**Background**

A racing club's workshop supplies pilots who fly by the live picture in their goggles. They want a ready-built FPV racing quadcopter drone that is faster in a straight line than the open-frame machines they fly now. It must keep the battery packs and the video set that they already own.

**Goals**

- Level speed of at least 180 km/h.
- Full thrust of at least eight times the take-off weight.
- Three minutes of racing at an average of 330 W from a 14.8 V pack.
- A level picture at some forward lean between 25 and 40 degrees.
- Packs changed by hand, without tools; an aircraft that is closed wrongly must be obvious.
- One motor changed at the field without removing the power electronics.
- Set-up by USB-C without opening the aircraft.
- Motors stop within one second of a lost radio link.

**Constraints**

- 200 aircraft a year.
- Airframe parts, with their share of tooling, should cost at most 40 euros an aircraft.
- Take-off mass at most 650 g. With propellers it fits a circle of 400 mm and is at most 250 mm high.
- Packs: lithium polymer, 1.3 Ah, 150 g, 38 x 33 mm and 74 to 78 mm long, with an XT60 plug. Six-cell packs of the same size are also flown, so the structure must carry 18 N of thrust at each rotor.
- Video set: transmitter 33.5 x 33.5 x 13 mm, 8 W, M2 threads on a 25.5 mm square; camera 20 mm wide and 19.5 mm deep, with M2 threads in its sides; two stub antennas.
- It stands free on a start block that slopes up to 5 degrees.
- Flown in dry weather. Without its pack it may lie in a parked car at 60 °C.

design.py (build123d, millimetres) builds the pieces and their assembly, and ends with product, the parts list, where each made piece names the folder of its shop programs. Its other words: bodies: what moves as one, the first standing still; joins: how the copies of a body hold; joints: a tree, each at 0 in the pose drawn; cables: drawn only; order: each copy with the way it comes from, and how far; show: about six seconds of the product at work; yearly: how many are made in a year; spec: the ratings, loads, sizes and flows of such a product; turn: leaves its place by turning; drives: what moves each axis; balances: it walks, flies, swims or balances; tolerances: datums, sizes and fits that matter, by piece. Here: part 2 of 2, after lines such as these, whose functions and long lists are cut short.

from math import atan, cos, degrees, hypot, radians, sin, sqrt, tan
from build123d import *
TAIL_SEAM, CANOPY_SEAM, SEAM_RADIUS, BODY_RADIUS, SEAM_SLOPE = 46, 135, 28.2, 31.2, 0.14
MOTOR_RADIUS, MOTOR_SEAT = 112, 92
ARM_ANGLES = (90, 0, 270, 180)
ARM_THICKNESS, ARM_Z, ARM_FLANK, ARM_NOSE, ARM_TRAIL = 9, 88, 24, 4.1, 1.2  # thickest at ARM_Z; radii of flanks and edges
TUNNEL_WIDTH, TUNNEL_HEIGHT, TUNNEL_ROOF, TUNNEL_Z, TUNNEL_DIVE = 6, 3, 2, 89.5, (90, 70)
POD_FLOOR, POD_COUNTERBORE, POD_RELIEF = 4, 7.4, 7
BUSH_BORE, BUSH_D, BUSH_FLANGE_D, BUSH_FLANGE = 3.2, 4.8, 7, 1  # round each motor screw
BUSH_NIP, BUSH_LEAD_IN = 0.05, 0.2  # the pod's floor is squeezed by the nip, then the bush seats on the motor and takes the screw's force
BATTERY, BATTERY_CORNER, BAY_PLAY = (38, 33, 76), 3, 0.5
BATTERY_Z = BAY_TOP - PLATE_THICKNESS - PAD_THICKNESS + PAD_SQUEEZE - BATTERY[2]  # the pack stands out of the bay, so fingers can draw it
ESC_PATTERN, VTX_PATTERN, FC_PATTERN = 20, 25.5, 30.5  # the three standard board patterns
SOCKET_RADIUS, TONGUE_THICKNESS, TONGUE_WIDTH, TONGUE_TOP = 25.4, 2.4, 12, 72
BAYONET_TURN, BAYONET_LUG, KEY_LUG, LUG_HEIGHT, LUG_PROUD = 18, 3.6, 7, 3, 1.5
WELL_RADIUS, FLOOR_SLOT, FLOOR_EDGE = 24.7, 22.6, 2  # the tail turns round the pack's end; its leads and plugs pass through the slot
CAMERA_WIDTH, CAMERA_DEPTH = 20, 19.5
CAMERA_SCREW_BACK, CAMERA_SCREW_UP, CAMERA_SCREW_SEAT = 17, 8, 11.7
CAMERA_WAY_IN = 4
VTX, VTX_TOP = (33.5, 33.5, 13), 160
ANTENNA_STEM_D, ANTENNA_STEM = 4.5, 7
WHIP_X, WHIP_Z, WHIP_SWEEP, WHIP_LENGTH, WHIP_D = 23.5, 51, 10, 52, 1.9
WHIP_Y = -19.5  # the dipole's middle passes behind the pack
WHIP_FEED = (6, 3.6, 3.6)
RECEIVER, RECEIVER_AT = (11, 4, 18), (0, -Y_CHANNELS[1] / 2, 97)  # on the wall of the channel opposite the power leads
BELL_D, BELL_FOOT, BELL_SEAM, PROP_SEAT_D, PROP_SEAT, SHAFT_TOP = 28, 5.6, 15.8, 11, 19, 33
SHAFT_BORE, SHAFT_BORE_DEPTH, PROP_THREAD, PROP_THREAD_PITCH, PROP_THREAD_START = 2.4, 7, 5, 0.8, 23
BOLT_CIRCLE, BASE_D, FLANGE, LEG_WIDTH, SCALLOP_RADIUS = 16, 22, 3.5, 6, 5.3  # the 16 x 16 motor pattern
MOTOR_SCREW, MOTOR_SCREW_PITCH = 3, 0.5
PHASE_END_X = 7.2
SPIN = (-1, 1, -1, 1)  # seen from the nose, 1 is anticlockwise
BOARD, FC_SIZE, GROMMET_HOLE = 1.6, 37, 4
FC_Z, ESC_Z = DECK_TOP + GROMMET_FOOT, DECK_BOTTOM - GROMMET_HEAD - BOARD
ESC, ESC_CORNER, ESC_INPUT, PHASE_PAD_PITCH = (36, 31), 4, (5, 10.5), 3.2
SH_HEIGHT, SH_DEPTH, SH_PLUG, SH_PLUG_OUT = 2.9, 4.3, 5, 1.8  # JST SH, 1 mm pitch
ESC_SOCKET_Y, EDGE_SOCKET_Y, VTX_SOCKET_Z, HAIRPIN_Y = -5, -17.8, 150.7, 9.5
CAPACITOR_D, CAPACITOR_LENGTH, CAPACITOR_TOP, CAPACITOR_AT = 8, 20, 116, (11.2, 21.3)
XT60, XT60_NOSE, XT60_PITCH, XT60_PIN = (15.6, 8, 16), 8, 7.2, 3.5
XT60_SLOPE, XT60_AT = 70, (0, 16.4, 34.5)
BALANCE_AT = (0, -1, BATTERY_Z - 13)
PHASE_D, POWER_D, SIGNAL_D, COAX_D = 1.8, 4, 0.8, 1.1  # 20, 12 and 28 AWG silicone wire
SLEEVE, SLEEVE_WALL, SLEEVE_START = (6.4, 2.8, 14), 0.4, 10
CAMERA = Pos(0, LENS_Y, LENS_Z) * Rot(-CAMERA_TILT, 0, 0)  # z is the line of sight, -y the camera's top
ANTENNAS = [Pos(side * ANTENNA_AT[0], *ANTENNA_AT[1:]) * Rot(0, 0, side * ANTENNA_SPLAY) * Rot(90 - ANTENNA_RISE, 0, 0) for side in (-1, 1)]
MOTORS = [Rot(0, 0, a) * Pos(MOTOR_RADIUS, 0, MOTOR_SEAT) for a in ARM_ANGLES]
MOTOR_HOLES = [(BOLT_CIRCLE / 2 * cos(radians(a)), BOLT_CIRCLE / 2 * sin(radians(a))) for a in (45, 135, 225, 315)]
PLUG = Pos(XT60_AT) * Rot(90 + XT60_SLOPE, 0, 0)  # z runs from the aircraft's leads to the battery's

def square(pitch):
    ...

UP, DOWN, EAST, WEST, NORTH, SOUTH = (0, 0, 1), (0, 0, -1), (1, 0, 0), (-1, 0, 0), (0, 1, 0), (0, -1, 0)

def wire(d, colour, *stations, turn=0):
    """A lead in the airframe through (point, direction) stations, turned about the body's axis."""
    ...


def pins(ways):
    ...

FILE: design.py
def phase_lead(angle, k):
    """From the winding through sleeve, arm and channel to an edge pad on top of the speed controller.
    It is drawn up through the deck, cut to length and soldered from above, with the controller in place and the flight controller off."""
    edge, y, fanned = ESC[angle % 180 == 90] / 2, k * PHASE_D, k * PHASE_PAD_PITCH
    rise, bend, lying, pad = edge + 3.8, 3.1 * PHASE_D, MOTOR_SEAT + SLEEVE[1] / 2, ESC_Z + BOARD + PHASE_D / 2 + 0.3
    dive = (-1, 0, (TUNNEL_Z - lying) / (TUNNEL_DIVE[0] - TUNNEL_DIVE[1]))
    return wire(PHASE_D, "black", ((MOTOR_RADIUS - PHASE_END_X, y, lying), WEST), ((MOTOR_RADIUS - SLEEVE_START - SLEEVE[2], y, lying), WEST),
                ((sum(TUNNEL_DIVE) / 2, y, (lying + TUNNEL_Z) / 2), dive), ((TUNNEL_DIVE[1] - 1, y, TUNNEL_Z), WEST), ((rise + bend, y, TUNNEL_Z), WEST),
                ((rise, y, TUNNEL_Z + bend), UP), ((rise, y, pad - bend), UP), ((rise - bend, fanned, pad), (-1, 0.2 * k, 0)), turn=angle)


def power_leads(side, colour):
    """The aircraft's lead, soldered under the speed controller on the bench, to its plug; and the battery's from the other half."""
    x, bend, along, pad = side * XT60_PITCH / 2, 3.02 * POWER_D, Plane(PLUG).z_dir, ESC_Z - POWER_D / 2
    tab_x, tab_y, channel_y = side * ESC_INPUT[0], ESC_INPUT[1], BATTERY[1] / 2 + BAY_PLAY + POWER_D / 2 + 0.3
    near, far = [(PLUG * Pos(x, 0, z)).position for z in (0, 2 * XT60[2] - XT60_NOSE)]
    low = far + Vector(0, -bend * sin(radians(XT60_SLOPE)), -bend * (1 - cos(radians(XT60_SLOPE))))
    back = low + Vector(0, -bend, bend)
    return [wire(POWER_D, colour, ((tab_x, tab_y, pad), NORTH), ((tab_x, tab_y + bend, pad - bend), DOWN), ((tab_x, tab_y + bend, MOTOR_SEAT), DOWN),
                 ((x, channel_y, TONGUE_TOP), DOWN), ((x, channel_y, TAIL_SEAM), DOWN), (near, along)),
            wire(POWER_D, colour, (far, along), (low, SOUTH), (back, UP), ((x, POWER_D / 2 + 1 - BATTERY[1] / 2, BATTERY_Z), UP))]


def capacitor_lead(side, colour):
    """To the outer end of a power lead's pad, at the speed controller's edge."""
    x, y, edge, level = CAPACITOR_AT[0], CAPACITOR_AT[1] - side * 1.75, ESC[1] / 2, ESC_Z - 0.5
    rise = [((x, y, CAPACITOR_TOP), UP), ((x - 0.5, y - 1, level - 7), (-0.2, -0.3, 1))]
    across = [((x - 5, edge + 1.4, level), WEST), ((4 - ESC_INPUT[0], edge + 1.4, level), WEST)] if side < 0 else []
    return wire(1, colour, *rise, *across, ((side * ESC_INPUT[0] + (side > 0) * 2, edge - 0.5, level), (-1, -1, 0)))


def stack_wire(x, colour):
    """Pin 1 to pin 1. The upper socket hangs upside down, so the hairpin makes a half twist; it is long enough to plug the flight controller in before it goes down."""
    y, low, high = ESC_SOCKET_Y + SH_PLUG_OUT, ESC_Z + BOARD + SH_HEIGHT / 2, FC_Z - SH_HEIGHT / 2
    apex, bend = HAIRPIN_Y + x, (high - low) / 2
    return wire(SIGNAL_D, colour, ((x, y, high), NORTH), ((0.7 * x, apex - bend, high), (-0.1 * x, 1, 0)), ((0, apex, low + bend), (-0.15 * x, 0, -1)),
                ((-0.7 * x, apex - bend, low), (-0.1 * x, -1, 0)), ((-x, y, low), SOUTH))


def video_wire(x, colour):
    """A loop up the canopy's wall, long enough to lift the canopy and reach the plug."""
    y, z, bend = EDGE_SOCKET_Y - SH_PLUG_OUT, FC_Z + BOARD + SH_HEIGHT / 2, 2.5
    plug, top = -VTX[1] / 2 - SH_PLUG_OUT, VTX_TOP + 4.5
    return wire(SIGNAL_D, colour, ((x, y, z), SOUTH), ((x, y - 3.6, z + 3.6), UP), ((x, -20.4, top), (0, 0.2, 1)), ((x, -17.4, top + bend), NORTH), ((x, -14.9, top), DOWN),
                ((x, plug + 0.6, VTX_TOP - 0.5), (0, -0.7, -1)), ((x, plug - bend, VTX_SOCKET_Z + bend), DOWN), ((x, plug, VTX_SOCKET_Z), NORTH))


def receiver_wire(x, colour):
    """Through the deck and down the channel, in a bow that leaves slack to pull the plug."""
    y, z, top = EDGE_SOCKET_Y - SH_PLUG_OUT, FC_Z - SH_HEIGHT / 2, RECEIVER_AT[2] + RECEIVER[2]
    return wire(SIGNAL_D, colour, ((x, y, z), SOUTH), ((x, y - 2.6, z - 2.6), DOWN), ((x + 6, y - 2.6, (z + top) / 2 - 1), DOWN), ((x, RECEIVER_AT[1] + RECEIVER[1] / 2, top), DOWN))


def receiver_coax():
    """Down the same channel, past the motor leads and behind the pack, to the middle of the dipole."""
    x, y = 1.2 - RECEIVER[0] / 2, RECEIVER_AT[1] + RECEIVER[1] - 1
    return wire(COAX_D, "black", ((x, y, RECEIVER_AT[2]), DOWN), ((x, y, ARM_Z), DOWN), ((0, WHIP_Y, TONGUE_TOP), DOWN), ((0, WHIP_Y, WHIP_Z + WHIP_FEED[2] / 2), DOWN))


def video_coax(side, antenna):
    """A loop above the transmitter, long enough to plug it in outside the canopy."""
    end, inward, level = (antenna * Pos(0, 0, -ANTENNA_STEM)).position, -Plane(antenna).z_dir, VTX_TOP + 6.5
    return wire(COAX_D, "grey", (end, inward), (end + inward * 1.5, inward), ((side * 4, 0, level), NORTH), ((side * 4, 6, level), NORTH), ((side * 8, 10, level), (side, 0, 0)),
                ((side * 12, 6, level - 0.5), (0, -1, -0.3)), ((side * 12, -7, VTX_TOP + 0.3), (0, -1, -0.3)))


def camera_cable():
    """From the camera's back, in a loop of the same length."""
    level, bend = VTX_TOP + 3, 5
    return wire(1.6, "black", ((CAMERA * Pos(0, 4, -CAMERA_DEPTH)).position, -Plane(CAMERA).z_dir), ((0, -bend, level + bend), DOWN), ((0, 0, level), NORTH), ((0, 8, level), NORTH),
                ((-bend, 8 + bend, level), WEST), ((-2 * bend, 8, level - 0.5), (0, -1, -0.2)), ((1 - 2 * bend, -2, VTX_TOP + 0.4), (0, -1, -0.2)))


# Rails and leads
#   Battery, 14.8 V (16.8 full; a six-cell pack gives 25.2), good for 195 A; 22 A on average and 180 A in bursts: XT60, two 12 AWG leads, speed controller, 470 uF across its input.
#   A racing pack has no fuse or protection circuit: the flight controller senses voltage and current and warns the pilot, and the charger balances the cells.
#   Its current limiter keeps the draw within the XT60's rating: 60 A lasting, and up to 180 A for 3 s, which warms the leads by 45 K.
#   Motors 1 to 4: one 45 A bridge of the speed controller each, three 20 AWG leads; no brake or encoder, the bridge senses the idle phase.
#   Battery voltage, 1 A: eight-way harness to the flight controller, with four throttle lines, current signal and telemetry.
#   Battery voltage, 0.6 A: six-way harness on to the video transmitter, which feeds the camera and two antennas by their own cables.
#   The transmitter stays at its low standby power until the aircraft is armed; in flight, air passes from the canopy's inlets over it and both boards to the open tail.
#   5 V, 0.6 A: converter on the flight controller, four-way harness to the receiver.  3.3 V, 0.1 A: its regulator, for processor and gyro.
#   Stop: the pilot's disarm switch or a lost link ends all four throttle signals; pulling the XT60 cuts the supply.
#   Lock: the flight controller arms only when the aircraft stands still within 10 degrees of upright; until lift-off, a greater lean cuts the motors.
cables = [
    *[phase_lead(angle, k) for angle in ARM_ANGLES for k in (-1, 0, 1)],
    *power_leads(1, "red"), *power_leads(-1, "black"),
    capacitor_lead(1, "red"), capacitor_lead(-1, "black"),
    *[wire(1, colour, ((BALANCE_AT[0], BALANCE_AT[1] + 2.5 * y, BATTERY_Z), DOWN), ((BALANCE_AT[0], BALANCE_AT[1] + 2.5 * y, BALANCE_AT[2] + 7.5), DOWN)) for y, colour in pins(5)],
    *[stack_wire(x, colour) for x, colour in pins(8)],
    *[video_wire(x, colour) for x, colour in pins(6)],
    *[receiver_wire(-x, colour) for x, colour in pins(4)],
    receiver_coax(), video_coax(-1, ANTENNAS[0]), video_coax(1, ANTENNAS[1]), camera_cable(),
]


# ---------------------------------------------------------------- product

def copies(name, first, last=None):
    return [f"{name}-{n}" for n in range(first, (last or first) + 1)]


def propeller(motor):
    return f"Propeller {'CCW' if SPIN[motor - 1] > 0 else 'CW'}-{(motor + 1) // 2}"


def put(names, way=None, travel=20):
    names = [names] if isinstance(names, str) else names
    return {"put": names, "from": [round(c, 4) for c in Vector(way)], "travel": travel} if way else {"put": names}


def tapped(d, pitch, start, end):
    return {"male": False, "d": d, "pitch": pitch, "from": list(start), "to": list(end)}


ROTORS = (1, 2, 3, 4)
PRINT = {"material": "PETG", "finish": "#e9e6e6 plastic"}
MOTOR_PARTS = ("Motor base", "Stator stack", "Stator winding", "Motor bell", "Motor shaft")
MOTOR_NAME = "brushless outrunner motor 2207, 2750 KV, 45 A, shaft 5, with 150 mm leads"
PROPELLER = {"material": "PC", "finish": "#f7a233 plastic", "grams": 3.5}
ESC_NAME = "4-in-1 speed controller 45 A a channel, 3S to 6S, 20 x 20, with current sensor"
BATTERY_NAME = "LiPo battery pack 4S 14.8 V 1.3 Ah 150C with 12 AWG leads, XT60 and balance plugs"
CAMERA_NAME = "digital HD FPV camera, 20 mm, fed by its transmitter"

product = {
    "name": "FPV racing quadcopter drone",
    "yearly": 200,
    "balances": True,
    "pieces": {
        "Fuselage": {"folder": "fuselage", **PRINT},
        "Canopy": {"folder": "canopy", **PRINT},
        "Tail": {"folder": "tail", **PRINT},
        "Motor bush": {"folder": "motor_bush", "material": "aluminium 6061-T6", "finish": "aluminium"},
        "Motor base": {"bought": MOTOR_NAME, "material": "aluminium", "finish": "black anodised", "grams": 5.5,
                       "threads": [tapped(MOTOR_SCREW, MOTOR_SCREW_PITCH, (x, y, 0), (x, y, FLANGE)) for x, y in MOTOR_HOLES]},
        "Stator stack": {"bought": MOTOR_NAME, "material": "electrical steel", "finish": "dark green paint", "grams": 7.5},
        "Stator winding": {"bought": MOTOR_NAME, "material": "copper", "finish": "#8a3c18 copper", "grams": 5.5},
        "Motor bell": {"bought": MOTOR_NAME, "material": "aluminium and steel", "finish": "black anodised", "grams": 12},
        "Motor shaft": {"bought": MOTOR_NAME, "material": "stainless steel", "finish": "stainless steel", "grams": 2.5,
                        "threads": [{"male": True, "d": PROP_THREAD, "pitch": PROP_THREAD_PITCH, "from": [0, 0, PROP_THREAD_START], "to": [0, 0, SHAFT_TOP]}]},
        "Propeller CW": {"bought": "three-blade propeller 5.1 x 4.3 inch, clockwise, bore 5", **PROPELLER},
        "Propeller CCW": {"bought": "three-blade propeller 5.1 x 4.3 inch, anticlockwise, bore 5", **PROPELLER},
        "Flight controller": {"folder": "flight_controller", "material": "FR4", "finish": "black plastic"},
        "Insulating plate": {"folder": "insulating_plate", "material": "PET", "finish": "clear"},
        "Battery pad": {"folder": "battery_pad", "material": "foam", "finish": "dark grey rubber"},
        "Lead sleeve": {"bought": "heat-shrink sleeve 6.4 x 14", "material": "rubber", "finish": "black rubber", "grams": 0.1},
        "Motor screw": {"bought": "ISO7380 M3x8", "finish": "blackened steel"},  # all screws go in with a threadlocker that is safe for plastics
        "Propeller nut": {"bought": "ISO7040 M5", "finish": "blackened steel"},  # right-hand on all four rotors, locked by its nylon ring
        "Deck insert": {"bought": "INSERT M3x4"},
        "Canopy insert": {"bought": "INSERT M2x4"},
        "Stack screw": {"bought": "ISO7380 M3x10", "finish": "blackened steel"},
        "Controller screw": {"bought": "ISO7380 M3x8", "finish": "blackened steel"},
        "Canopy screw": {"bought": "ISO4762 M2x5"},
        "Camera screw": {"bought": "ISO4762 M2x5", "finish": "blackened steel"},
        "Transmitter screw": {"bought": "ISO4762 M2x16", "finish": "zinc steel"},
        "Grommet": {"bought": "silicone damping grommet M3 for a 4 mm board hole", "material": "silicone", "finish": "blue rubber", "grams": 0.1},
        "Short grommet": {"bought": "silicone damping grommet M3 for a 4 mm board hole, 4.6 high", "material": "silicone", "finish": "blue rubber", "grams": 0.1},
        "Speed controller": {"bought": ESC_NAME, "material": "FR4", "finish": "#1d4d33 plastic", "grams": 9},
        "Speed controller chips": {"bought": ESC_NAME, "material": "epoxy", "finish": "black plastic", "grams": 3},  # they come soldered on it
        "Harness socket": {"bought": "JST SH socket SM08B-SRSS, 1 A", "material": "PA6", "finish": "ivory plastic", "grams": 0.15},
        "Video socket": {"bought": "JST SH socket SM06B-SRSS, 1 A", "material": "PA6", "finish": "ivory plastic", "grams": 0.12},
        "Receiver socket": {"bought": "JST SH socket SM04B-SRSS, 1 A", "material": "PA6", "finish": "ivory plastic", "grams": 0.1},
        "Harness plug": {"bought": "JST SH plug SHR-08V, 1 A", "material": "PA6", "finish": "white plastic", "grams": 0.1},
        "Video plug": {"bought": "JST SH plug SHR-06V, 1 A", "material": "PA6", "finish": "white plastic", "grams": 0.1},
        "Receiver plug": {"bought": "JST SH plug SHR-04V, 1 A", "material": "PA6", "finish": "white plastic", "grams": 0.1},
        "Capacitor": {"bought": "low-ESR electrolytic capacitor 470 uF 35 V, 8 x 20", "material": "aluminium", "finish": "dark blue plastic", "grams": 1.8},
        "Battery": {"bought": BATTERY_NAME, "material": "lithium polymer", "finish": "#2b2f36 plastic", "grams": 150},
        "Battery plug": {"bought": "XT60 female plug, 60 A lasting and 180 A in bursts", "material": "PA6", "finish": "yellow plastic", "grams": 3.5},
        "Balance plug": {"bought": "JST XH balance plug, 5 ways, 3 A", "material": "PA6", "finish": "white plastic", "grams": 0.5},
        "Power plug": {"bought": "XT60 male plug, 60 A lasting and 180 A in bursts", "material": "PA6", "finish": "yellow plastic", "grams": 3.5},
        "Receiver": {"bought": "radio receiver 5 V 0.5 W, sleeved, 18 x 11", "material": "FR4", "finish": "black plastic", "grams": 1.2},
        "Receiver antenna": {"bought": "T dipole antenna 900 MHz with U.FL lead", "material": "PVC", "finish": "black plastic", "grams": 2.5},
        "Video transmitter": {"bought": "digital HD video transmitter module, a cased circuit board, 7.4 to 26.4 V 8 W, 25.5 x 25.5", "material": "aluminium", "finish": "dark grey anodised", "grams": 16,
                              "threads": [tapped(2, 0.4, (x, y, 0), (x, y, -VTX[2])) for x, y in square(VTX_PATTERN)]},
        "Camera": {"bought": CAMERA_NAME, "material": "aluminium", "finish": "black plastic", "grams": 14,
                   "threads": [tapped(2, 0.4, (side * CAMERA_WIDTH / 2, y, -CAMERA_SCREW_BACK), (side * (CAMERA_WIDTH / 2 - 4), y, -CAMERA_SCREW_BACK))
                               for side in (-1, 1) for y in (-CAMERA_SCREW_UP, CAMERA_SCREW_UP)]},
        "Camera lens": {"bought": CAMERA_NAME, "material": "glass", "finish": "#15121a plastic", "grams": 2},
        "Video antenna": {"bought": "stubby video antenna 5.8 GHz with U.FL lead", "material": "PC", "finish": "black plastic", "grams": 2},
    },
    "bodies": {
        "airframe": ["Fuselage-1"],
        **{f"rotor {n}": [f"Motor bell-{n}", f"Motor shaft-{n}", f"Propeller nut-{n}", propeller(n)] for n in ROTORS},
    },
    "joins": [
        *[[insert, "Fuselage-1", "press"] for insert in copies("Deck insert", 1, 8) + copies("Canopy insert", 1, 2)],  # melted in, so that the plastic fills their knurls
        *[[socket, "Flight controller-1", "solder"] for socket in ("Harness socket-1", "Video socket-1", "Receiver socket-1")],
        ["Harness socket-2", "Speed controller-1", "solder"],
        # Plugs hold by their ribs and sprung contacts, and pull out by hand
        ["Harness plug-1", "Harness socket-1", "press"], ["Harness plug-2", "Harness socket-2", "press"],
        ["Video plug-1", "Video socket-1", "press"], ["Video plug-2", "Video transmitter-1", "press"],
        ["Receiver plug-1", "Receiver socket-1", "press"], ["Battery plug-1", "Power plug-1", "press"],
        *[[antenna, "Canopy-1", "glue"] for antenna in copies("Video antenna", 1, 2)],
        ["Capacitor-1", "Fuselage-1", "glue"], ["Receiver antenna-1", "Fuselage-1", "glue"],
        # Adhesive tape, which peels off for repairs
        ["Insulating plate-1", "Fuselage-1", "glue"], ["Battery pad-1", "Insulating plate-1", "glue"], ["Receiver-1", "Fuselage-1", "glue"],
        ["Tail-1", "Fuselage-1", "snap"],  # a bayonet whose lugs climb ramps, click over detents and twist off by hand
    ],
    "joints": [{"name": f"rotor {n}", "type": "hinge", "on": "airframe", "moves": f"rotor {n}", "at": [round(c, 3) for c in MOTORS[n - 1].position], "axis": UP} for n in ROTORS],
    # 2750 rpm/V gives 3.5 mN m an ampere: 0.1 N m at 29 A, 0.16 at 45 A; 30,000 rpm under load
    "drives": [{"joint": f"rotor {n}", "by": [f"Stator winding-{n}", f"Motor bell-{n}"], "rated": 0.1, "peak": 0.16, "speed": 180000} for n in ROTORS],
    "cables": cables,
    "order": [
        # The speed controller is sold with its socket; the two plugs of a harness are one lead, plugged in as the second board goes in
        {"group": "speed controller", "steps": [
            put(["Speed controller-1", "Speed controller chips-1"]), put("Harness socket-2", UP), put("Harness plug-2", NORTH, 6), put(copies("Short grommet", 1, 4), UP, 10)]},
        {"group": "flight controller", "steps": [
            put("Flight controller-1"), put(["Harness socket-1", "Receiver socket-1"], DOWN), put("Video socket-1", UP), put("Harness plug-1", NORTH, 6),
            put(copies("Grommet", 1, 4), DOWN, 10)]},
        {"group": "nose", "steps": [
            put("Canopy-1"), {"put": ["Camera-1", "Camera lens-1"], "path": [list(Plane(CAMERA).z_dir * -CAMERA_WAY_IN), [0, 0, -65]]},
            put("Camera screw-1", WEST), put("Camera screw-2", EAST),
            *[put(f"Video antenna-{k + 1}", Plane(a).z_dir, 12) for k, a in enumerate(ANTENNAS)],
            put("Video transmitter-1", DOWN, 30), put(copies("Transmitter screw", 1, 4), UP, 30), put("Video plug-2", SOUTH, 4)]},
        {"group": "power plugs", "steps": [put("Power plug-1"), put("Battery plug-1", Plane(PLUG).z_dir, 10)]},
        put("Fuselage-1"), put(copies("Deck insert", 1, 4), UP), put(copies("Deck insert", 5, 8), DOWN, 95),
        put("Canopy insert-1", WEST, 10), put("Canopy insert-2", EAST, 10),
        {"put": ["Receiver-1"], "path": [[0, 12, 0], [0, 0, -80]]}, put("Receiver antenna-1", DOWN, 15),
        put(copies("Lead sleeve", 1, 4), UP),  # they are shrunk on the motors' leads and come with them
        *[put([f"{part}-{n}" for part in MOTOR_PARTS], UP, 30) for n in ROTORS],
        put(copies("Motor bush", 1, 16), DOWN, 30), put(copies("Motor screw", 1, 16), DOWN, 30),
        put("@speed controller", DOWN, 95), put(copies("Controller screw", 1, 4), DOWN, 95),
        {"put": ["Capacitor-1"], "path": [[0, -12, 0], [0, 0, -80]]},  # it comes up the bay on its leads, already soldered, and is pressed into its niche
        put("@flight controller", UP), put(copies("Stack screw", 1, 4), UP), put("Video plug-1", SOUTH, 12), put("Receiver plug-1", SOUTH, 12),
        put("@nose", UP, 30), put("Canopy screw-1", WEST, 10), put("Canopy screw-2", EAST, 10),
        put("Insulating plate-1", DOWN, 85), put("Battery pad-1", DOWN, 85), put("Battery-1", DOWN, 80),
        put("Balance plug-1", DOWN), put("@power plugs", DOWN),  # they hang on the leads of battery and speed controller, and are mated before each flight
        {**put("Tail-1", DOWN, 70), "turn": {"at": [0, 0, 0], "axis": UP, "angle": -BAYONET_TURN}},
        put([propeller(n) for n in ROTORS], UP), put(copies("Propeller nut", 1, 4), UP),
    ],
    "show": [
        {"move": {f"rotor {n}": 360 * SPIN[n - 1] for n in ROTORS}, "seconds": 1.5},  # arm and idle
        {"move": {f"rotor {n}": 1800 * SPIN[n - 1] for n in ROTORS}, "seconds": 2, "steady": True},  # climb
        {"move": {f"rotor {n}": turns * 360 * SPIN[n - 1] for n, turns in zip(ROTORS, (7, 8, 9, 8))}, "seconds": 1.2, "steady": True},  # pitch over
        {"move": {f"rotor {n}": turns * 360 * SPIN[n - 1] for n, turns in zip(ROTORS, (11, 10, 13, 10))}, "seconds": 1.3, "steady": True},  # yaw
    ],
    # The pod's floor is faced to its thickness within 0.02, and the bush's length keeps as close: the nip stays between 0.01 and 0.09
    "tolerances": {"Motor bush": {"general": "ISO 2768-mK", "datums": [[(BUSH_D + BUSH_FLANGE_D) / 4, 0, 0], [BUSH_D / 2, 0, POD_FLOOR / 2]],
                                  "features": [{"at": [(BUSH_BORE + BUSH_D) / 4, 0, POD_FLOOR - BUSH_NIP], "place": 0.04}]}},
    # Full thrust on six cells at each motor, and the battery pressing on the tail at that acceleration
    "spec": {"grams": 513, "volts": 14.8, "watts": 330, "run_hours": 0.05,
             "loads": [*[{"on": f"Motor base-{n}", "newtons": 18, "way": UP} for n in ROTORS],
                       {"on": "Tail-1", "newtons": 25, "way": DOWN, "at": [(FLOOR_SLOT + BATTERY[0]) / 4, 0, BATTERY_Z]}]},
}
